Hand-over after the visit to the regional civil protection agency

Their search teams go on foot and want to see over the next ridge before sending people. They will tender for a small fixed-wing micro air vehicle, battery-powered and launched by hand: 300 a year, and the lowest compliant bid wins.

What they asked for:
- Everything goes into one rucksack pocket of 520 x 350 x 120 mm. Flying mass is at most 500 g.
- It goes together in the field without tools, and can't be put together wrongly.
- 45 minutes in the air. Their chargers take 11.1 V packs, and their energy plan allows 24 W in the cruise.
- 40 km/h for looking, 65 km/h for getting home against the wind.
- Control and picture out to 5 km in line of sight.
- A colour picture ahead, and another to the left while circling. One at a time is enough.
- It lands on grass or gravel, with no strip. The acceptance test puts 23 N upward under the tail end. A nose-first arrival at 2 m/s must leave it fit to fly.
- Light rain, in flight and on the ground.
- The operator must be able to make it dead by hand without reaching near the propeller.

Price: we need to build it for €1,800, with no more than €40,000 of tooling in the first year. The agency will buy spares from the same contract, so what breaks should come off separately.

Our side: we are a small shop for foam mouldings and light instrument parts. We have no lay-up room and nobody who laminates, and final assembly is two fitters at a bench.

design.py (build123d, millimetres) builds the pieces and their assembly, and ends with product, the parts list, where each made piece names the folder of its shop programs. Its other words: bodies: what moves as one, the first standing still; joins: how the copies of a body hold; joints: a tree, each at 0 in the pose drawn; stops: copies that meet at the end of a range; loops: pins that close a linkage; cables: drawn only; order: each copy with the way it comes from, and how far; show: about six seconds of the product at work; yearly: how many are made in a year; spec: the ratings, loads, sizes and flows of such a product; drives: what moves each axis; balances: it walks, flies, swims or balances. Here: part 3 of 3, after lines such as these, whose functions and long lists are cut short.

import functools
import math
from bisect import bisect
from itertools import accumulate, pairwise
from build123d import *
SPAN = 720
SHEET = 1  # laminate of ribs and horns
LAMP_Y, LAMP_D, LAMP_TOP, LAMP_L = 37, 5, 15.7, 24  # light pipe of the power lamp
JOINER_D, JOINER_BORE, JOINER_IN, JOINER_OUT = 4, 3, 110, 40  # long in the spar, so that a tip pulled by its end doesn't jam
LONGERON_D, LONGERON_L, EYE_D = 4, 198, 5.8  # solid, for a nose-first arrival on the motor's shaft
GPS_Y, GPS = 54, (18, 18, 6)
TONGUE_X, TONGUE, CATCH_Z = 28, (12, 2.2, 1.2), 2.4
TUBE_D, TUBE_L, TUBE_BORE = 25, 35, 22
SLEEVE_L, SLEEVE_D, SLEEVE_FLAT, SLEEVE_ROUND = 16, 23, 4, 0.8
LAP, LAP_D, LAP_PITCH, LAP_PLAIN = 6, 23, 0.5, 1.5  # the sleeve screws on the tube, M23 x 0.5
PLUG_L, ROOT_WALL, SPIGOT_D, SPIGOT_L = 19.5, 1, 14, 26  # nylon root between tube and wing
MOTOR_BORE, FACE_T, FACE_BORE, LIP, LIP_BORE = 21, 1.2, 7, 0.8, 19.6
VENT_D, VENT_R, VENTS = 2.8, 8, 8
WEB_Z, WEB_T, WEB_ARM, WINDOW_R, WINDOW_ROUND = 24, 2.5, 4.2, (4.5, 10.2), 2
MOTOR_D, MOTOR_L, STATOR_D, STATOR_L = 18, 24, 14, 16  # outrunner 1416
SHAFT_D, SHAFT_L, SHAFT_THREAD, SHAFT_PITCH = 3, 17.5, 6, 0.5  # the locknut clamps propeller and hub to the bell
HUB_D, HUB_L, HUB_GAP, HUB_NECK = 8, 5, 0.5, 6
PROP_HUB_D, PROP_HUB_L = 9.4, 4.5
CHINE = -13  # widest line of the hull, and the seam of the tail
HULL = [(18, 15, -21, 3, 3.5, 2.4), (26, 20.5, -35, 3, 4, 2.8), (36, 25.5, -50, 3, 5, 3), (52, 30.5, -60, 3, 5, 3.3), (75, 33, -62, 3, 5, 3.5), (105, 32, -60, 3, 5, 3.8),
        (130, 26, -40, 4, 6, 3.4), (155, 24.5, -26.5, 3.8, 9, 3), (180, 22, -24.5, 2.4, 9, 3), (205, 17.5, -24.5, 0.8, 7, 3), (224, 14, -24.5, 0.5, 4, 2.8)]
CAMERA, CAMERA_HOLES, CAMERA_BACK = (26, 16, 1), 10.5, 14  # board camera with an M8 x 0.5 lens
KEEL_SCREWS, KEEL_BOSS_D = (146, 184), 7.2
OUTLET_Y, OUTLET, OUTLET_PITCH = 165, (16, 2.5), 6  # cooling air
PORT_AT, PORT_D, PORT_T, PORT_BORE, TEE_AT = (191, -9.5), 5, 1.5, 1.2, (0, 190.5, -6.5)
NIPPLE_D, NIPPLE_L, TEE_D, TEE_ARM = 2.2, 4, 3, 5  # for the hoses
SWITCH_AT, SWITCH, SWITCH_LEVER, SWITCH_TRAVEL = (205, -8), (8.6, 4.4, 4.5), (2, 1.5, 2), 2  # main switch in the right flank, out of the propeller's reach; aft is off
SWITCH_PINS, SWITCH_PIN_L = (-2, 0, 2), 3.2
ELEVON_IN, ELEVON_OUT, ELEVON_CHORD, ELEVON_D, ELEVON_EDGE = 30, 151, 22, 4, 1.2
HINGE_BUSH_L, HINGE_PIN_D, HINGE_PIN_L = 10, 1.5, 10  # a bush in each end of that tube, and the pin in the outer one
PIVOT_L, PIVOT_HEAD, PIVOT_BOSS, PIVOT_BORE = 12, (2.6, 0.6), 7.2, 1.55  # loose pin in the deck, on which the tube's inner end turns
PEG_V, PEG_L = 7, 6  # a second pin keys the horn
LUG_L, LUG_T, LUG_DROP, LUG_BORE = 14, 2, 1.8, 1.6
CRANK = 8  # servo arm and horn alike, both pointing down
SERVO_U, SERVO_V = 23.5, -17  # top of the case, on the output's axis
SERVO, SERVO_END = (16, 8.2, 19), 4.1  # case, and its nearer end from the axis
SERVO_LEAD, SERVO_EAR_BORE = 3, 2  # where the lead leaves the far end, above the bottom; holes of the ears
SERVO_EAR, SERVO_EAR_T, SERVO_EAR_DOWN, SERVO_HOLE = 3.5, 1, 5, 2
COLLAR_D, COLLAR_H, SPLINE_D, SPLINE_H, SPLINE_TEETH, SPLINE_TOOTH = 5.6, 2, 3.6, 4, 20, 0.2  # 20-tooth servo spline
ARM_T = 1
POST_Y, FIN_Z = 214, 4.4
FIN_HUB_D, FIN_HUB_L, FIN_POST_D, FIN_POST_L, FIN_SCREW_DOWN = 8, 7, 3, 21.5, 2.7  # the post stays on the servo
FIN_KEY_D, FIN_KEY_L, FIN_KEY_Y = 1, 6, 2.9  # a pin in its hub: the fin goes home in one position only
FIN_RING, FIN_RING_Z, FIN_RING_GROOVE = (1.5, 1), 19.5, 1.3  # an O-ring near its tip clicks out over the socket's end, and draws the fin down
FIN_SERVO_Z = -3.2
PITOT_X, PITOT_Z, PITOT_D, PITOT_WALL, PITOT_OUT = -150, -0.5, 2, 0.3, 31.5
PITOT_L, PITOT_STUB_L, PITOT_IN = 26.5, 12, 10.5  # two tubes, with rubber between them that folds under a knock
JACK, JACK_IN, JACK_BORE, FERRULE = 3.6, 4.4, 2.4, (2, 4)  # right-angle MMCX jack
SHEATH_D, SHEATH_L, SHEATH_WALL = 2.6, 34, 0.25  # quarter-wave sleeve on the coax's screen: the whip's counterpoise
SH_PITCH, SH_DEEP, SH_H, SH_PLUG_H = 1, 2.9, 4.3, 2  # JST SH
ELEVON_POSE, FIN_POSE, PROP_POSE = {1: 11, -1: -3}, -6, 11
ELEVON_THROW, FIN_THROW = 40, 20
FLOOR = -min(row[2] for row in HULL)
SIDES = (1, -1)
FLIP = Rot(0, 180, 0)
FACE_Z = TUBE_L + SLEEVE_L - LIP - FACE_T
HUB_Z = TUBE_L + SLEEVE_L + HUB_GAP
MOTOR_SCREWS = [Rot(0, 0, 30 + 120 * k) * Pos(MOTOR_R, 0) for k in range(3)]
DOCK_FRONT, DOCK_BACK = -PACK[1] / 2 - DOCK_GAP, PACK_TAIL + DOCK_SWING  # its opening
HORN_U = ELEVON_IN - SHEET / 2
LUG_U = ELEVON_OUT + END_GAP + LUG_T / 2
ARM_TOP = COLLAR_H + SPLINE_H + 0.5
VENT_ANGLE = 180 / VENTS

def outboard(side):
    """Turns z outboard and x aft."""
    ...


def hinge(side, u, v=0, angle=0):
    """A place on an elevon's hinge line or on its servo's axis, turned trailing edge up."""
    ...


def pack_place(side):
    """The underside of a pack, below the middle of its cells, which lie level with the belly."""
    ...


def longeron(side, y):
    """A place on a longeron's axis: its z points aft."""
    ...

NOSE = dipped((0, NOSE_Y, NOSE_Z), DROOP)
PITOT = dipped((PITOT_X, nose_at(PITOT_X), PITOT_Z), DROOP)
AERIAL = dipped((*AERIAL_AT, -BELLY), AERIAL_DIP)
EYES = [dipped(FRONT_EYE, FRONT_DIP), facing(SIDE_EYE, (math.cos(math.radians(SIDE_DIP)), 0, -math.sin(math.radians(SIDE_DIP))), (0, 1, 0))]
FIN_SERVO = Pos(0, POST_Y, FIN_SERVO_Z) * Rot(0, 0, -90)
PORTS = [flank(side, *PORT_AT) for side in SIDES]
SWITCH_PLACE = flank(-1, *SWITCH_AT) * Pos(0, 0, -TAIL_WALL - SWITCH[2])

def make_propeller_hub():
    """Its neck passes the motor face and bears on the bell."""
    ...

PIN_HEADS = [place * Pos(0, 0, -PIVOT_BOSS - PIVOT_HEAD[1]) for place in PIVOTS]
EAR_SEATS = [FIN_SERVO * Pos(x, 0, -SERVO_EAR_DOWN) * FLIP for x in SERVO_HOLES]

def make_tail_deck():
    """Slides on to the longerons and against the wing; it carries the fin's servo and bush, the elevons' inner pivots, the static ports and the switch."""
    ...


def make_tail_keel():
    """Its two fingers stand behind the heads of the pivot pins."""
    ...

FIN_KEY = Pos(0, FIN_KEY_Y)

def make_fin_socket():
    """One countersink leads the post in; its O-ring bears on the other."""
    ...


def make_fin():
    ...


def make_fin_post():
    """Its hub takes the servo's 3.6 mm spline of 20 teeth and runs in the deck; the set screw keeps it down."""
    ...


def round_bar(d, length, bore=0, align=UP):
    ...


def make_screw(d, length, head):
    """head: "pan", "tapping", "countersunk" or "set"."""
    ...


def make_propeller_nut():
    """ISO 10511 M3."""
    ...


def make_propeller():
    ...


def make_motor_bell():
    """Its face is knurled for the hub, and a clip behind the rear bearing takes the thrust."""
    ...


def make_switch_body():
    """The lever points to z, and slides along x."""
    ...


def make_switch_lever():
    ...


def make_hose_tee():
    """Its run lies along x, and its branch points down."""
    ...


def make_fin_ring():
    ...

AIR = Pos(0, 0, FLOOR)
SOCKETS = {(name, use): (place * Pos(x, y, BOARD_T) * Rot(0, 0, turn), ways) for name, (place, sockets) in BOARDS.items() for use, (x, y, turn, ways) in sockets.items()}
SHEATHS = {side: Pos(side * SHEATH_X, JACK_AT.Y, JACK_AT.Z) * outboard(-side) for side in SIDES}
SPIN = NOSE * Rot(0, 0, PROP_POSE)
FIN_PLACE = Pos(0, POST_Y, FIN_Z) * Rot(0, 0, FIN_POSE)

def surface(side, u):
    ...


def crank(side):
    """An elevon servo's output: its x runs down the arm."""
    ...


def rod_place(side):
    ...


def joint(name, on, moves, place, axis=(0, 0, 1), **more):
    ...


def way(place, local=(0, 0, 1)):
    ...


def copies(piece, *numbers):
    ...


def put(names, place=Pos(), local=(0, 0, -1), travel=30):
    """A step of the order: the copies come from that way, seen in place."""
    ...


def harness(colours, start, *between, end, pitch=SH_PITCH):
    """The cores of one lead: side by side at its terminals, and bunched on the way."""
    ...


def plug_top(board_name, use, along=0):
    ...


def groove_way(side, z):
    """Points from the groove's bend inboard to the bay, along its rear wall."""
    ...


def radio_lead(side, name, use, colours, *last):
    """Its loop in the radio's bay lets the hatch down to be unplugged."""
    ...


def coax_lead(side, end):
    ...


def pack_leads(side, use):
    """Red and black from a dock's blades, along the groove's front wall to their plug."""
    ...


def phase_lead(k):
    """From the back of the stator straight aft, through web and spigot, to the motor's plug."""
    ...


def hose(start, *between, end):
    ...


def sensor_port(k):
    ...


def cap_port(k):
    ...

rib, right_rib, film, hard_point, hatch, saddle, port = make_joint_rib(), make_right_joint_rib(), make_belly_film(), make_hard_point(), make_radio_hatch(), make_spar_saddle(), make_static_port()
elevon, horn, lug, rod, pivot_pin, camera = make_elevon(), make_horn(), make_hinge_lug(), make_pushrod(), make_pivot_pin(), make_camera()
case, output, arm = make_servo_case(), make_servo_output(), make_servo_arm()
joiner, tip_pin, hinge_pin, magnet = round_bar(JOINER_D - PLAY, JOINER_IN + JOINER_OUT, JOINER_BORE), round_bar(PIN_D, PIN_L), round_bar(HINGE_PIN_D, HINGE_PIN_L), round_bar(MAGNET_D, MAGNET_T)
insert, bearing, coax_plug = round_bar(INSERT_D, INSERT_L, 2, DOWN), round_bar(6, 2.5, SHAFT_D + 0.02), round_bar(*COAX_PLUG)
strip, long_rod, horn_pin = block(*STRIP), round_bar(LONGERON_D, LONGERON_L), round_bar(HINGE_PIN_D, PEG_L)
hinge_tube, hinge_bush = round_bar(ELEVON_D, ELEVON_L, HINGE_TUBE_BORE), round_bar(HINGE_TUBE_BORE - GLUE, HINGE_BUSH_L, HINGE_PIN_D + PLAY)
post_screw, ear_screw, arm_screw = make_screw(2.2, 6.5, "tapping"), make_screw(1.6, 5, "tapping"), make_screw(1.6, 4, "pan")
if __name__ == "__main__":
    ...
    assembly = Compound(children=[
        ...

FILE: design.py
        *[AIR * NOSE * Pos(0, 0, WEB_Z + up) * bearing for up in (0.5, MOTOR_L - 5.55)],  # Motor bearing
        AIR * SPIN * Pos(0, 0, WEB_Z) * make_motor_bell(),  # Motor bell-1
        AIR * SPIN * Pos(0, 0, HUB_Z) * make_propeller_hub(),  # Propeller hub-1
        AIR * SPIN * Pos(0, 0, HUB_Z + HUB_L) * make_propeller(),  # Propeller-1
        AIR * SPIN * Pos(0, 0, HUB_Z + HUB_L + PROP_HUB_L) * make_propeller_nut(),  # Propeller nut-1
        AIR * make_tail_deck(),  # Tail deck-1
        *[AIR * place * port for place in PORTS],  # Static port
        AIR * Pos(*TEE_AT) * make_hose_tee(),  # Hose tee-1
        AIR * SWITCH_PLACE * make_switch_body(),  # Switch body-1
        AIR * SWITCH_PLACE * make_switch_lever(),  # Switch lever-1
        AIR * make_tail_keel(),  # Tail keel-1
        *[AIR * Pos(0, y, CHINE - 1.5) * FLIP * post_screw for y in KEEL_SCREWS],  # Keel screw
        *[AIR * place * case for place in [*(hinge(side, SERVO_U, SERVO_V) * outboard(side) for side in SIDES), FIN_SERVO]],  # Servo case
        *[AIR * place * output for place in [*map(crank, SIDES), Pos(0, 0, FIN_SERVO_Z - FIN_Z) * FIN_PLACE]],  # Servo output
        *[AIR * seat * Pos(0, 0, SERVO_EAR_T) * ear_screw for seat in EAR_SEATS],  # Servo screw
        *[AIR * crank(side) * arm for side in SIDES],  # Servo arm
        *[AIR * crank(side) * Pos(0, 0, ARM_TOP) * arm_screw for side in SIDES],  # Arm screw
        *[AIR * rod_place(side) * rod for side in SIDES],  # Pushrod
        *[AIR * surface(side, ELEVON_IN) * outboard(side) * elevon for side in SIDES],  # Elevon
        *[AIR * surface(side, HORN_U) * outboard(1) * horn for side in SIDES],  # Horn
        *[AIR * surface(side, ELEVON_IN - SHEET) * Pos(0, PEG_V) * outboard(side) * horn_pin for side in SIDES],  # Horn pin
        *[AIR * surface(side, ELEVON_IN) * outboard(side) * hinge_tube for side in SIDES],  # Hinge tube
        *[AIR * surface(side, u) * outboard(side) * hinge_bush for u in (ELEVON_IN - SHEET, ELEVON_OUT - HINGE_BUSH_L) for side in SIDES],  # Hinge bush
        *[AIR * surface(side, LUG_U + LUG_T / 2 - HINGE_PIN_L) * outboard(side) * hinge_pin for side in SIDES],  # Hinge pin
        *[AIR * place * pivot_pin for place in PIN_HEADS],  # Pivot pin
        *[AIR * hinge(side, LUG_U) * outboard(1) * lug for side in SIDES],  # Hinge lug
        AIR * FIN_PLACE * make_fin(),  # Fin-1
        AIR * FIN_PLACE * make_fin_socket(),  # Fin socket-1
        AIR * FIN_PLACE * make_fin_post(),  # Fin post-1
        AIR * FIN_PLACE * FIN_KEY * Pos(0, 0, -FIN_KEY_L / 2) * round_bar(FIN_KEY_D, FIN_KEY_L),  # Fin key-1
        AIR * FIN_PLACE * Pos(0, 0, FIN_RING_Z + (FIN_RING_GROOVE - FIN_RING[1]) / 2) * make_fin_ring(),  # Fin ring-1
        AIR * FIN_PLACE * Pos(-SPLINE_D / 2 - 2, 0, -FIN_SCREW_DOWN) * outboard(-1) * make_screw(1.6, 2, "set"),  # Fin screw-1
    ])

GREY, PAINT, OLIVE = "#a9ad9a plastic", "#a9ad9a paint", "#4a4d38 plastic"
MOTOR, SERVO_UNIT = "brushless outrunner motor 1416, 2700 KV, shaft 3 with M3 thread, 65 W", "digital servo 16 x 8 x 19, coreless, 4 spur stages 250:1, 2 ball bearings, potentiometer, 5 V, 0.07 N m"
SWITCH_UNIT = "slide switch SPDT, 8.6 x 4.4, 2 mm travel, lever 2"
NAMES = {1: "left", -1: "right"}
RIBS = {1: "Joint rib", -1: "Right joint rib"}
CONNECTORS = {  # name, unit, finish, grams of each half
    2: ("Power", "AMASS XT30 upright, 15 A", "yellow plastic", 0.9), "motor": ("Motor", "Molex Nano-Fit 3-way upright, 8 A", "black plastic", 0.5),
    **{ways: (f"{word}-way", f"JST SH {ways}-way upright, 1 A", "#e8e0c8 plastic", 0.02 * ways) for ways, word in ((3, "Three"), (4, "Four"), (8, "Eight"))}}
BOARD_COPIES = {"power": "Power board-1", "pilot": "Autopilot board-1", "video": "Video board-1", "radio": "Data radio-1", "transmitter": "Video transmitter-1"}
SOCKET_COPIES = {key: f"{CONNECTORS[ways][0]} socket-{n + 1}" for ways in CONNECTORS for n, key in enumerate(k for k, (_, w) in SOCKETS.items() if w == ways)}
MADE = {
    "Centre wing": ("foam", GREY), "Left tip": ("foam", GREY), "Right tip": ("foam", GREY), "Fin": ("foam", "#62a3a8 plastic"), "Elevon": ("foam", "#b3b7a5 plastic"),
    "Joint rib": ("phenolic laminate", GREY), "Horn": ("phenolic laminate", "#a8923f plastic"), "Hinge lug": ("phenolic laminate", GREY),
    "Belly film": ("PET", GREY), "Front window": ("PC", "clear"), "Side window": ("PC", "clear"),
    "Nose tube": ("aluminium 6061-T6", PAINT), "Nose sleeve": ("aluminium 6061-T6", PAINT), "Pod": ("PA12", OLIVE), "Tail deck": ("PA12", GREY), "Tail keel": ("PA12", GREY),
    "Battery tray": ("PA12", GREY), "Electronics tray": ("PA12", "white plastic"), "Hard point": ("PA12", "white plastic"), "Aerial base": ("PA12", GREY),
    "Pitot collar": ("rubber EPDM", "black rubber"), "Static port": ("aluminium 6061-T6", "grey anodised"),
    "Motor face": ("aluminium 6061-T6", "aluminium"), "Propeller hub": ("aluminium 7075-T6", "silver anodised"), "Fin post": ("aluminium 7075-T6", "aluminium"),
    "Pitot tube": ("stainless steel 304", "stainless steel"), "Pushrod": ("stainless steel 304", "stainless steel"), "Aerial": ("phosphor bronze", "tin"),
    "Power board": ("FR4", "green"), "Autopilot board": ("FR4", "green"), "Video board": ("FR4", "green"),
    "Nose root": ("PA12", "white plastic"), "Pitot stub": ("stainless steel 304", "stainless steel"),
    "Right joint rib": ("phenolic laminate", GREY), "Battery lid": ("PC", "black plastic"), "Battery dock": ("PA12", GREY), "Spar saddle": ("PA12", "white plastic"), "Fin socket": ("PA12", "white plastic"),
    "Radio hatch": ("aluminium 5052-H32", PAINT), "Light pipe": ("acrylic", "#6f7266 plastic"), "Static cap": ("resin", "grey plastic"), "Aerial sleeve": ("brass C260", "brass"),
    "Pivot pin": ("stainless steel 304", "stainless steel"),
}
STANDARD = {"Tip pin": "ISO2338 2x16", "Hinge pin": "ISO2338 1.5x10", "Horn pin": "ISO2338 1.5x6", "Fin key": "ISO2338 1x6", "Nose screw": "ISO10642 M2x6", "Motor screw": "ISO7045 M2x5", "Pod screw": "ISO7045 M2x5",
            "Hatch screw": "ISO7045 M2x4", "Arm screw": "ISO7045 M1.6x4", "Fin screw": "ISO4026 M1.6x2", "Board screw": "TAPPING 2.2x6.5", "Camera screw": "TAPPING 2.2x6.5", "Keel screw": "TAPPING 2.2x6.5",
            "Servo screw": "TAPPING 1.6x5", "Propeller nut": "ISO10511 M3", "Magnet": "MAGNET 6x2", "Insert": "INSERT M2x4", "Fin ring": "ORING 1.5x1"}
FINISHES = {"Propeller nut": "blackened stainless steel", "Magnet": "nickel", "Insert": "brass", "Fin ring": "black rubber"}
UNITS = {  # name, material, finish, grams
    "Main spar": ("pultruded carbon tube 5 x 4, 466 long", "carbon fibre", "black plastic", 4.9),
    "Front spar": ("pultruded carbon strip 5 x 1, 102 long", "carbon fibre", "black plastic", 0.8),
    "Longeron": ("pultruded carbon rod 4, 198 long", "carbon fibre", "black plastic", 3.8),
    "Joiner": ("pultruded carbon tube 4 x 3, ground to 3.95, 150 long", "carbon fibre", "black plastic", 1.2),
    "Hinge tube": ("pultruded carbon tube 4 x 3, 121 long", "carbon fibre", "#b3b7a5 paint", 1),
    "Hinge bush": ("pultruded carbon tube 3 x 1.5, ground to 2.9, bore opened to 1.55, 10 long", "carbon fibre", "black plastic", 0.07),
    "Cell": ("lithium polymer pouch cell 703048, 3.7 V, 1 Ah, 15 A", "cell in aluminium foil", "aluminium", 20),
    "Protection board": ("protection board for 3 lithium cells, with thermistor and balancer, 15 A, cuts at 30 A after 0.1 s", "FR4", "blue plastic", 1.2),
    "Pack socket": ("blade battery connector, 4 ways at 2.5 mm, 7 A a blade, receptacle", "nylon and brass", "black plastic", 0.5),
    "Dock blades": ("blade battery connector, 4 ways at 2.5 mm, 7 A a blade, header", "nylon and brass", "gold", 0.4),
    "Switch body": (SWITCH_UNIT, "zinc steel", "zinc steel", 0.37), "Switch lever": (SWITCH_UNIT, "pom", "black plastic", 0.04),
    "Data radio": ("data radio module in a shield can, 5 V 0.6 W", "tinned steel", "nickel", 5),
    "Video transmitter": ("video transmitter module in a shield can, 5 V 0.8 W", "tinned steel", "nickel", 5),
    "Video aerial": ("sleeve dipole 3 x 34 on 1.13 coax", "brass in shrink sleeve", "black plastic", 0.5),
    "Aerial jack": ("MMCX right-angle crimp jack for 1.13 coax", "brass", "gold", 0.4), "Aerial plug": ("MMCX straight solder plug", "brass and PTFE", "gold", 0.35),
    "Coax plug": ("U.FL plug for 1.13 coax", "phosphor bronze", "gold", 0.04),
    "GPS receiver": ("GPS receiver with 18 mm patch aerial, 5 V 0.15 W", "ceramic", "#b9a58a plastic", 7),
    "Airspeed sensor": ("differential pressure sensor XGZP6897D, 500 Pa", "plastic", "black plastic", 0.6),
    "Hose tee": ("barbed tee for 1.5 mm hose", "nylon", "white plastic", 0.06),
    "Camera": ("colour board camera with M8 lens, 5 V 0.4 W", "plastic and glass", "black plastic", 4),
    "Speed controller": ("sensorless brushless speed controller, 11.1 V 10 A, with brake", "FR4 in shrink sleeve", "red plastic", 3.5),
    "Motor base": (MOTOR, "aluminium", "black anodised", 1.2), "Motor stator": (MOTOR, "copper on silicon steel", "copper", 12.5),
    "Motor bearing": (MOTOR, "bearing steel", "steel", 0.28), "Motor bell": (MOTOR, "steel and magnets", "grey anodised", 12),
    "Propeller": ("two-blade propeller 97 x 60, bore 3", "glass-filled nylon", "#1d1a17 plastic", 1.9),
    "Servo case": (SERVO_UNIT, "plastic", "#4b4126 plastic", 2.9), "Servo output": (SERVO_UNIT, "acetal", "white plastic", 0.1),
    "Servo arm": ("servo arm 8 mm for a 20-tooth spline", "nylon", "#3a3f2c plastic", 0.1),
    **{f"{name} {half}": (f"{unit} {half}", "nylon and brass", finish, grams) for name, unit, finish, grams in CONNECTORS.values() for half in ("socket", "plug")},
}


def thread(male, d, pitch, start, stop):
    return {"male": male, "d": d, "pitch": pitch, "from": list(start), "to": list(stop)}


THREADS = {
    "Motor base": [thread(False, 2, 0.4, place.position, place.position + Vector(0, 0, 3)) for place in MOTOR_SCREWS],
    "Motor bell": [thread(True, SHAFT_D, SHAFT_PITCH, (0, 0, MOTOR_L + SHAFT_L), (0, 0, MOTOR_L + SHAFT_L - SHAFT_THREAD))],
    "Servo output": [thread(False, 1.6, 0.35, (0, 0, COLLAR_H + SPLINE_H), (0, 0, COLLAR_H + SPLINE_H - 4.5))],
    "Nose tube": [thread(True, LAP_D, LAP_PITCH, (0, 0, TUBE_L + LAP), (0, 0, TUBE_L + LAP_PLAIN - LAP_PITCH))],
    "Nose sleeve": [thread(False, LAP_D, LAP_PITCH, (0, 0, LAP_PLAIN), (0, 0, LAP + LAP_PITCH))],
}


def on_board(name, part="socket"):
    return [copy.replace("socket", part) for (board_name, _), copy in SOCKET_COPIES.items() if board_name == name]

def side_steps(n, side):
    """What is put on the left (n = 1) or on the right (n = 2), in groups that are built aside."""
    out, axis, pack, radio = outboard(side), hinge(side, 0) * outboard(side), pack_place(side), "radio" if side > 0 else "transmitter"
    swing = {"at": list((AIR * pack * Pos(0, DOCK_FRONT, CATCH_Z)).position), "axis": list(way(pack, (1, 0, 0))), "angle": -10}
    return {
        "rib": [{"group": f"rib {n}", "steps": [{"put": [f"{RIBS[side]}-1"]}, put(copies("Magnet", 2 * n - 1, 2 * n), out, OUT, 5)]}, put(f"@rib {n}", out, OUT, 10)],
        "dock": [{"group": f"dock {n}", "steps": [{"put": [f"Battery dock-{n}"]}, put(f"Dock blades-{n}", pack, FORWARD, 10)]}, put(f"@dock {n}")],
        "radio": [{"group": radio, "steps": [{"put": [BOARD_COPIES[radio]]}, put([*on_board(radio), f"Coax plug-{n}"], pack, AFT, 6), put(on_board(radio, "plug"), pack, AFT, 6), put(f"Radio hatch-{n}", travel=5)]},
                  put("@" + radio), put(copies("Hatch screw", 2 * n - 1, 2 * n), travel=10)],
        # Horn and arm are threaded on to the pushrod's Z-bends at the bench; servo, linkage and elevon then go in as one
        "elevon": [{"group": f"surface {n}", "steps": [{"put": [f"Hinge tube-{n}"]}, put(f"Elevon-{n}", surface(side, 0), AFT, 5), put(f"Hinge bush-{n}", axis, travel=12),
                                                       put(f"Hinge bush-{n + 2}", axis, OUT, 12), put(f"Hinge pin-{n}", axis, OUT, 12), put(f"Hinge lug-{n}", axis, OUT, 5)]},
                   {"group": f"elevon {n}", "steps": [{"put": [f"Pushrod-{n}"]}, *[{"put": [f"{piece}-{n}"], "along": f"Pushrod-{n}"} for piece in ("Horn", "Servo arm")], put(f"@surface {n}", axis, OUT, 5),
                                                      put(f"Horn pin-{n}", axis, travel=8), put([f"Servo case-{n}", f"Servo output-{n}"], axis, travel=8), put(f"Arm screw-{n}", axis, OUT, 8)]},
                   put(f"@elevon {n}")],
        "pivot": [{"put": [f"Pivot pin-{n}"], "path": [list(way(axis, (0, 0, -PIVOT_L))), list(way(axis, (5, 0, 0))), list(way(axis, (0, 0, 1.3)) - Vector(0, 0, 5)), [0, 0, -40]]}],
        "pack": [{"group": f"pack {n}", "steps": [{"put": [f"Battery tray-{n}"]}, put(copies("Cell", 3 * n - 2, 3 * n - 1, 3 * n), local=OUT, travel=12), put(f"Protection board-{n}", local=OUT, travel=12),
                                                  put(f"Pack socket-{n}", pack, AFT, 8), put(f"Battery lid-{n}", local=OUT, travel=5)]},
                 {"put": [f"@pack {n}"], "turn": swing, "path": [list(way(pack * Rot(swing["angle"], 0, 0), (0, TONGUE[1] + 0.3, 0))), [0, 0, -20]]}],
        "tip": [{"group": f"tip {n}", "steps": [{"put": [f"{RIBS[side]}-2"]}, put(copies("Magnet", 2 * n + 3, 2 * n + 4), out, travel=5), put(f"{NAMES[side].title()} tip-1", out, OUT, 10),
                                                put([f"Joiner-{n}", f"Tip pin-{n}"], out, travel=JOINER_OUT + 5)]}, put(f"@tip {n}", out, OUT, JOINER_IN + 5)],
    }


def both(stage):
    return [step for n, side in enumerate(SIDES, 1) for step in side_steps(n, side)[stage]]


def board_steps(name, screws, local, *more):
    return [{"group": name, "steps": [{"put": [BOARD_COPIES[name]]}, put(on_board(name), local=local, travel=10), *more]},
            put("@" + name, local=local, travel=60), put(copies("Board screw", *screws), local=local, travel=60), put(on_board(name, "plug"), local=local, travel=60)]


def pose(left, right, fin, turns):
    return {"move": {"left elevon": left - ELEVON_POSE[1], "right elevon": right - ELEVON_POSE[-1], "fin": fin - FIN_POSE, "propeller": 360 * turns}, "seconds": 1, "steady": True}


OUT, FORWARD, AFT = (0, 0, 1), (0, -1, 0), (0, 1, 0)
SERVO_CORES, SERIAL_CORES, CAMERA_CORES = "orange red brown", "red white green black", "red yellow black"
product = {
    "name": "Micro air vehicle",
    "yearly": 300,
    "pieces": {name: entry | ({"threads": THREADS[name]} if name in THREADS else {}) for name, entry in {
        **{name: {"folder": name.lower().replace(" ", "_"), "material": material, "finish": finish} for name, (material, finish) in MADE.items()},
        **{name: {"bought": size, "finish": FINISHES.get(name, "stainless steel")} for name, size in STANDARD.items()},
        **{name: {"bought": unit, "material": material, "finish": finish, "grams": grams} for name, (unit, material, finish, grams) in UNITS.items()}}.items()},
    "bodies": {
        "frame": ["Centre wing-1"],
        "propeller": ["Motor bell-1", "Propeller hub-1", "Propeller-1", "Propeller nut-1"],
        "fin": ["Fin-1", "Fin socket-1", "Fin post-1", "Fin key-1", "Fin ring-1", "Fin screw-1", "Servo output-3"],
        "switch": ["Switch lever-1"],
        **{f"{NAMES[side]} {body}": members for n, side in enumerate(SIDES, 1) for body, members in {
            "elevon": [f"Elevon-{n}", f"Horn-{n}", f"Horn pin-{n}", f"Hinge tube-{n}", f"Hinge bush-{n}", f"Hinge bush-{n + 2}", f"Hinge pin-{n}"],
            "arm": [f"Servo output-{n}", f"Servo arm-{n}", f"Arm screw-{n}"],
            "rod": [f"Pushrod-{n}"]}.items()},
    },
    # Machine screws, the set screw and the sleeve's thread are also held by threadlocker
    "joins": [
        *[[copy, "Centre wing-1", "glue"] for copy in ["Main spar-1", "Light pipe-1", "Pitot collar-1", "Aerial base-1", "Video aerial-1", "Electronics tray-1", "Nose root-1", "Tail deck-1", "Joint rib-1", "Right joint rib-1",
                                                       *copies("Hard point", *range(1, 9)), *(f"{piece}-{n}" for piece in ("Front spar", "Belly film", "Hinge lug", "Battery dock") for n in (1, 2))]],
        *[[f"Longeron-{n}", copy, "glue"] for n in (1, 2) for copy in ("Nose root-1", "Centre wing-1", "Electronics tray-1", f"Spar saddle-{n}", "Tail deck-1")],
        *[[f"Spar saddle-{n}", "Main spar-1", "glue"] for n in (1, 2)],
        *[[f"Magnet-{4 * face + 2 * n + k + 1}", f"{RIBS[side]}-{face + 1}", "glue"] for face in (0, 1) for n, side in enumerate(SIDES) for k in (0, 1)],
        *[[f"Magnet-{n}", f"Magnet-{n + 4}", "magnet"] for n in range(1, 5)],
        *[[copy, f"{NAMES[side].title()} tip-1", "glue"] for n, side in enumerate(SIDES, 1) for copy in (f"{RIBS[side]}-2", f"Joiner-{n}", f"Tip pin-{n}")],
        *[[f"{a}-{n}", f"{b}-{n}", how] for n in (1, 2) for a, b, how in (
            ("Elevon", "Hinge tube", "glue"), ("Horn", "Elevon", "glue"), ("Horn pin", "Elevon", "glue"), ("Hinge bush", "Hinge tube", "glue"), ("Hinge bush", "Horn", "glue"),
            ("Battery lid", "Battery tray", "glue"), ("Pack socket", "Battery tray", "glue"), ("Pack socket", "Protection board", "solder"), ("Dock blades", "Battery dock", "glue"), ("Battery tray", "Battery dock", "snap"))],
        *[[f"Hinge bush-{n + 2}", f"{piece}-{n}", "glue"] for n in (1, 2) for piece in ("Hinge tube", "Hinge pin")],
        *[[f"Cell-{n}", f"{piece}-{(n + 2) // 3}", how] for n in range(1, 7) for piece, how in (("Battery tray", "glue"), ("Protection board", "solder"))],
        *[[copy, BOARD_COPIES[name], "solder"] for (name, _), copy in SOCKET_COPIES.items()],
        ["Airspeed sensor-1", "Autopilot board-1", "solder"], ["Static cap-1", "Autopilot board-1", "glue"], ["Speed controller-1", "Power board-1", "solder"],
        ["Pitot stub-1", "Pitot collar-1", "press"], ["Pitot tube-1", "Pitot collar-1", "press"],
        ["Aerial-1", "Aerial plug-1", "solder"], ["Aerial sleeve-1", "Aerial jack-1", "solder"], ["Aerial jack-1", "Aerial base-1", "glue"],
        *[[copy, "Tail deck-1", "glue"] for copy in ("Static port-1", "Static port-2", "Hose tee-1", "Switch body-1")],
        ["Motor face-1", "Nose sleeve-1", "glue"], ["Front window-1", "Pod-1", "glue"], ["Side window-1", "Pod-1", "glue"],
        ["Fin socket-1", "Fin-1", "glue"], ["Fin key-1", "Fin post-1", "glue"], ["Fin ring-1", "Fin socket-1", "press"],
        # The knurled inserts are melted in with a hot tip
        *[[f"Insert-{n}", f"Hard point-{n}" if n < 9 else "Nose root-1", "press"] for n in range(1, 11)],
        # Plugs hold by the spring of their contacts and pull out by hand
        *[[copy.replace("socket", "plug"), copy, "press"] for copy in SOCKET_COPIES.values()],
        ["Aerial plug-1", "Aerial jack-1", "press"], ["Coax plug-1", "Data radio-1", "press"], ["Coax plug-2", "Video transmitter-1", "press"],
        # These lie on double-sided tape, which under the radios is of the kind that conducts heat
        ["GPS receiver-1", "Centre wing-1", "glue"], ["Data radio-1", "Radio hatch-1", "glue"], ["Video transmitter-1", "Radio hatch-2", "glue"],
        # The elevon servos are bedded in silicone, which seals their windows and is cut through to change them
        *[[f"Servo case-{n}", copy, "glue"] for n in (1, 2) for copy in ("Centre wing-1", "Tail deck-1")],
    ],
    "joints": [
        joint("propeller", "frame", "propeller", NOSE * Pos(0, 0, WEB_Z)),
        joint("fin", "frame", "fin", FIN_PLACE, range=[-FIN_THROW - FIN_POSE, FIN_THROW - FIN_POSE]),
        *[entry for side, name in NAMES.items() for entry in (
            joint(f"{name} elevon", "frame", f"{name} elevon", hinge(side, ELEVON_IN), (1, 0, 0), range=[-ELEVON_THROW - ELEVON_POSE[side], ELEVON_THROW - ELEVON_POSE[side]]),
            joint(f"{name} servo", "frame", f"{name} arm", hinge(side, SERVO_U, SERVO_V), (1, 0, 0)),
            joint(f"{name} rod", f"{name} elevon", f"{name} rod", surface(side, HORN_U) * Pos(0, 0, -CRANK), (1, 0, 0)))],
        joint("switch", "frame", "switch", SWITCH_PLACE * Pos(0, 0, SWITCH[2]), (1, 0, 0), type="slide", range=[0, SWITCH_TRAVEL], holds_by=["Switch body-1", "Switch lever-1"]),
    ],
    "stops": [{"joint": "switch", "at": at, "between": ["Switch lever-1", "Switch body-1"]} for at in (0, SWITCH_TRAVEL)],
    "loops": [{"between": [f"{name} rod", f"{name} arm"], "at": list((AIR * crank(side) * Pos(CRANK, 0, ARM_TOP - ARM_T / 2)).position), "axis": list(way(hinge(side, 0), (1, 0, 0)))} for side, name in NAMES.items()],
    # The motor gives 3.5 N mm an ampere: 5.8 A and 25,000 rpm at full throttle, for 2.8 N of thrust at the launch; 8 A at most; 16,000 rpm in the cruise. The linkages are 1:1.
    "drives": [
        {"joint": "propeller", "by": ["Motor stator-1", "Motor bell-1"], "rated": 0.02, "peak": 0.028, "speed": 150000},
        *[{"joint": name, "by": [f"Servo case-{n}", f"Servo output-{n}"], "rated": 0.025, "peak": 0.07, "speed": 670} for n, name in enumerate(("left elevon", "right elevon", "fin"), 1)],
    ],
    "balances": True,
    # Cooling: ram air enters the vents of the motor face, passes motor, speed controller and the varnished boards, and leaves by the keel's slots.
    # The stator also sheds heat through web and tube, and the radios through their hatches. Full throttle needs the air of flight: on the ground, half a minute at most.
    # Supply rails
    #   11.1 V, 2 Ah, 22 Wh, 9 A at most: two packs of three cells, each good for 15 A alone -> docks -> an ideal diode each, so that neither charges the other -> main switch.
    #   Motor: main switch -> 8 A fuse -> speed controller -> three phases. At 30 A the fuse opens in 25 ms and a pack's protection only after 100 ms, so the servos outlive a motor fault.
    #   The ideal diodes let nothing back into the packs, so a 13 V suppressor at the speed controller takes what the braked propeller returns.
    #   5 V, 2.1 A at most: main switch -> 3 A fuse -> 5 A step-down converter -> three 1 A contacts of the eight-way link -> autopilot -> three servos (0.5 A each at stall), radio, video transmitter, GPS and pod.
    #   3.3 V, 0.1 A: regulator on the autopilot -> processor, gyros and accelerometers, compass, barometer and airspeed sensor.
    # Signals: four timer outputs to the servos and, by the link, to the throttle; two serial ports to radio and GPS; one output chooses the camera on the video board.
    # Stop: the slide switch on the tail cuts motor and 5 V through a transistor, and the lamp on top goes out. Each pack unlatches by hand, and is charged through its own socket.
    "cables": [
        *pack_leads(1, "left pack"), *pack_leads(-1, "right pack"),
        *map(phase_lead, (-1, 0, 1)),
        *harness("green white black black black red red red", plug_top("power", "link"), (-14.5, 47.5, -22.5), (-10, 55, -22.5), (-8.5, 66, -21), (-6.5, 72, -22), (-1, 75, -23), end=plug_top("pilot", "link")),
        *harness("orange blue", SWITCH_PLACE * Pos(SWITCH_TRAVEL / 2, 0, -SWITCH_PIN_L) * FLIP, (-6.2, 201.5, -9.5), (-10, 194, -15), (-13, 180, -16.5), (-16, 150, -18), (-12, 125, -27), (2, 100, -26), (8.5, 75, -26), (10, 55, -22),
                 (14.5, 47.5, -21), end=plug_top("power", "switch"), pitch=2 * SH_PITCH),
        *radio_lead(1, "radio", "radio", SERIAL_CORES, (23.3, 88, -9), (25.5, 87.5, -16), (22.5, 85.5, -22)),
        *radio_lead(-1, "transmitter", "video", "red yellow black black", (-23.3, 91.5, -9), (-23.5, 96, -17), (-20.5, 100.5, -22)),
        coax_lead(1, AERIAL * Pos(-JACK / 2 - FERRULE[1], 0, -JACK_IN) * outboard(-1)), coax_lead(-1, SHEATHS[-1] * Pos(0, 0, SHEATH_L)),
        *harness(SERIAL_CORES, Pos(0, GPS_Y + GPS[1] / 2, 3.3) * Rot(-90, 0, 0), (0, 71, 1.8), (2.5, 82, 1.5), (12, 92, 1.8), (20.5, 95.5, 0.5), (23.2, 96.5, -8), (24.5, 98.5, -16), (21.5, 101.5, -22), end=plug_top("pilot", "gps")),
        *[core for side, name in NAMES.items() for core in harness(SERVO_CORES, hinge(side, SERVO_U - SERVO[2] + SERVO_LEAD, SERVO_V + SERVO[0] - SERVO_END) * Rot(-90, 0, 0), (side * 8.6, 157.6, -1), (side * 12, 158.5, -8),
                                                                   (side * 13, 151, -14.5), (side * 12, 135, -16.5), (side * 10, 121, -21), (side * 9, 115.5, -21), end=plug_top("pilot", f"{name} servo"))],
        *harness(SERVO_CORES, FIN_SERVO * Pos(SERVO[0] - SERVO_END, 0, SERVO_LEAD - SERVO[2]) * outboard(1), (3, 194, -18), (6, 184, -18), (6, 146, -18), (2, 124, -20.5), (0, 115.5, -21), end=plug_top("pilot", "fin servo")),
        *harness("red blue yellow black", plug_top("pilot", "pod"), (16.5, 96, -23), (13, 108, -29), (4, 115, -33), (-8, 112, -35), (-16, 100, -35), (-16.5, 86, -35), end=plug_top("video", "link")),  # its loop lets the pod down to be unplugged
        *harness(CAMERA_CORES, EYES[0] * Pos(-5, 0, -CAMERA_BACK - CAMERA[2]) * FLIP, (-6, 52, -27), (-7, 70, -32), end=plug_top("video", "front")),
        *harness(CAMERA_CORES, EYES[1] * Pos(0, 0, -CAMERA_BACK - CAMERA[2]) * FLIP, (4, 88, -36.5), (-2.5, 88, -37), end=plug_top("video", "side")),
        hose(PITOT * Pos(0, 0, -PITOT_IN) * FLIP, *[(PITOT_X, y, 1.7) for y in (58, 92, 98)], *groove_way(-1, 1.8), (-25.5, 88.3, 0), (-23.2, 87.6, -6), (-25.5, 89, -13), (-27.5, 93, -21), (-23.5, 93, -29.5), (-16.5, 87.5, -29), end=sensor_port(-1)),  # pitot
        *[hose(port * Pos(0, 0, -PORT_T - NIPPLE_L) * FLIP, end=Pos(*TEE_AT) * outboard(side) * Pos(0, 0, TEE_ARM)) for side, port in zip(SIDES, PORTS)],  # static: ports, tee, barometer, airspeed sensor
        hose(Pos(*TEE_AT) * FLIP * Pos(0, 0, TEE_ARM), (-2.4, 189.5, -17), (-7.5, 182, -20), (-7, 165, -20), (-6.5, 146, -20), (-4.5, 125, -24.5), (-3.5, 114, -25.5), end=cap_port(-1)),
        hose(cap_port(1), (-10.8, 98, -27), end=sensor_port(1)),
    ],
    "order": [
        {"put": ["Centre wing-1"]},
        put(["Main spar-1", "GPS receiver-1", "Video aerial-1", *copies("Hard point", *range(1, 9))]),
        put(copies("Insert", *range(1, 9)), travel=10),
        put("Light pipe-1", local=OUT, travel=LAMP_L + 2), *both("dock"),
        {"group": "jack", "steps": [{"put": ["Aerial jack-1"]}, put("Aerial sleeve-1", local=(-1, 0, 0), travel=8), put("Aerial base-1", local=(1, 0, 0), travel=8)]}, put("@jack"),
        {"group": "pitot", "steps": [{"put": ["Pitot collar-1"]}, put("Pitot stub-1", PITOT, travel=10), put("Pitot tube-1", PITOT, OUT, 10)]}, put("@pitot", PITOT, OUT, 15),
        put(copies("Front spar", 1, 2), travel=10), put(copies("Belly film", 1, 2), travel=10),
        {"group": "whip", "steps": [{"put": ["Aerial plug-1"]}, put("Aerial-1", AERIAL, OUT, 8)]}, put("@whip", AERIAL, OUT, 10),
        *both("rib"), *both("radio"), *both("elevon"),
        {"group": "root", "steps": [{"put": ["Nose root-1"]}, put(copies("Insert", 9, 10), NOSE, FORWARD, 8)]}, put("@root", local=FORWARD, travel=SPIGOT_L + 5),
        put(["Electronics tray-1", *copies("Spar saddle", 1, 2)]), put(copies("Longeron", 1, 2), longeron(1, 0), OUT, LONGERON_L),
        {"group": "sleeve", "steps": [{"put": ["Nose sleeve-1"]}, put("Motor face-1", NOSE, travel=SLEEVE_L + 2)]},
        {"group": "nose", "steps": [{"put": ["Nose tube-1"]}, put(["Motor base-1", "Motor stator-1", "Motor bearing-1", "Motor bearing-2", "Motor bell-1"], NOSE, OUT, 25),
                                    put(copies("Motor screw", 1, 2, 3), NOSE, travel=35), put("@sleeve", NOSE, OUT, 35)]},
        put("@nose", NOSE, OUT, 25), put(copies("Nose screw", 1, 2), NOSE, FORWARD, 10),
        *board_steps("power", range(1, 5), (0, 0, -1), put("Speed controller-1", local=OUT, travel=10)), *board_steps("pilot", range(5, 9), (0, 0, -1), put(["Airspeed sensor-1", "Static cap-1"], travel=10)),
        # The fin's post goes on while the servo is at neutral, and centres the servo before its screws are driven
        {"group": "deck", "steps": [{"put": ["Tail deck-1"]}, *[put(f"Static port-{n}", place, OUT, 8) for n, place in enumerate(PORTS, 1)], put("Hose tee-1"),
                                    {"put": ["Switch body-1", "Switch lever-1"], "path": [list(way(SWITCH_PLACE, (0, 0, -6))), [0, 0, -30]]}, put(["Servo case-3", "Servo output-3"]),
                                    {"group": "post", "steps": [{"put": ["Fin post-1"]}, put("Fin key-1", local=OUT, travel=25), put("Fin ring-1", local=OUT, travel=5)]}, put("@post", local=OUT, travel=15),
                                    put(copies("Servo screw", 1, 2)), put("Fin screw-1", FIN_PLACE, (-1, 0, 0), 20)]},
        put("@deck", longeron(1, 0), OUT, 55), *both("pivot"),
        put("Tail keel-1"), put(copies("Keel screw", 1, 2)),
        {"group": "pod", "steps": [{"put": ["Pod-1"]}, put("Front window-1", EYES[0], OUT, 8), put("Side window-1", EYES[1], OUT, 8),
                                   *[step for n, eye in enumerate(EYES, 1) for step in ({"put": [f"Camera-{n}"], "path": [list(way(eye, (0, 0, -14))), [0, 0, 60]]},
                                                                                        {"put": copies("Camera screw", 2 * n - 1, 2 * n), "path": [list(way(eye, (0, 0, -9))), [0, 0, 60]]})],
                                   *board_steps("video", (9, 10), OUT)]},
        put("@pod"), put(copies("Pod screw", 1, 2, 3, 4), travel=60),
        put("Propeller hub-1", NOSE, OUT, 20), put("Propeller-1", NOSE, OUT, 12), put("Propeller nut-1", NOSE, OUT, 8),
        # What is left goes on by hand, in the field
        *both("tip"),
        {"group": "fin", "steps": [{"put": ["Fin-1"]}, put("Fin socket-1")]}, put("@fin", local=OUT, travel=FIN_POST_L + 5),
        *both("pack"),
    ],
    "show": [pose(0, 0, 0, 2), pose(35, 35, 0, 6), pose(30, -30, -18, 10), pose(-30, 30, 18, 14), pose(-25, -25, 0, 18), pose(ELEVON_POSE[1], ELEVON_POSE[-1], FIN_POSE, 22)],
    # The watts are those of the cruise; full throttle takes 70
    "spec": {"size": [SPAN, 380, None], "grams": 450, "volts": 11.1, "watts": 24, "run_hours": 0.75,
             "loads": [{"on": "Tail keel-1", "newtons": 23, "way": list(OUT), "at": [0, HULL[-1][0], FLOOR + HULL[-1][2]]}],
             "flows": [{"of": "air", "bar": 0.002, "in": list((AIR * NOSE * Rot(0, 0, VENT_ANGLE) * Pos(VENT_R, 0, FACE_Z + FACE_T - 0.5)).position), "out": [0, OUTLET_Y, FLOOR + HULL[7][2] + 1.5], "bore": 2}]},
}
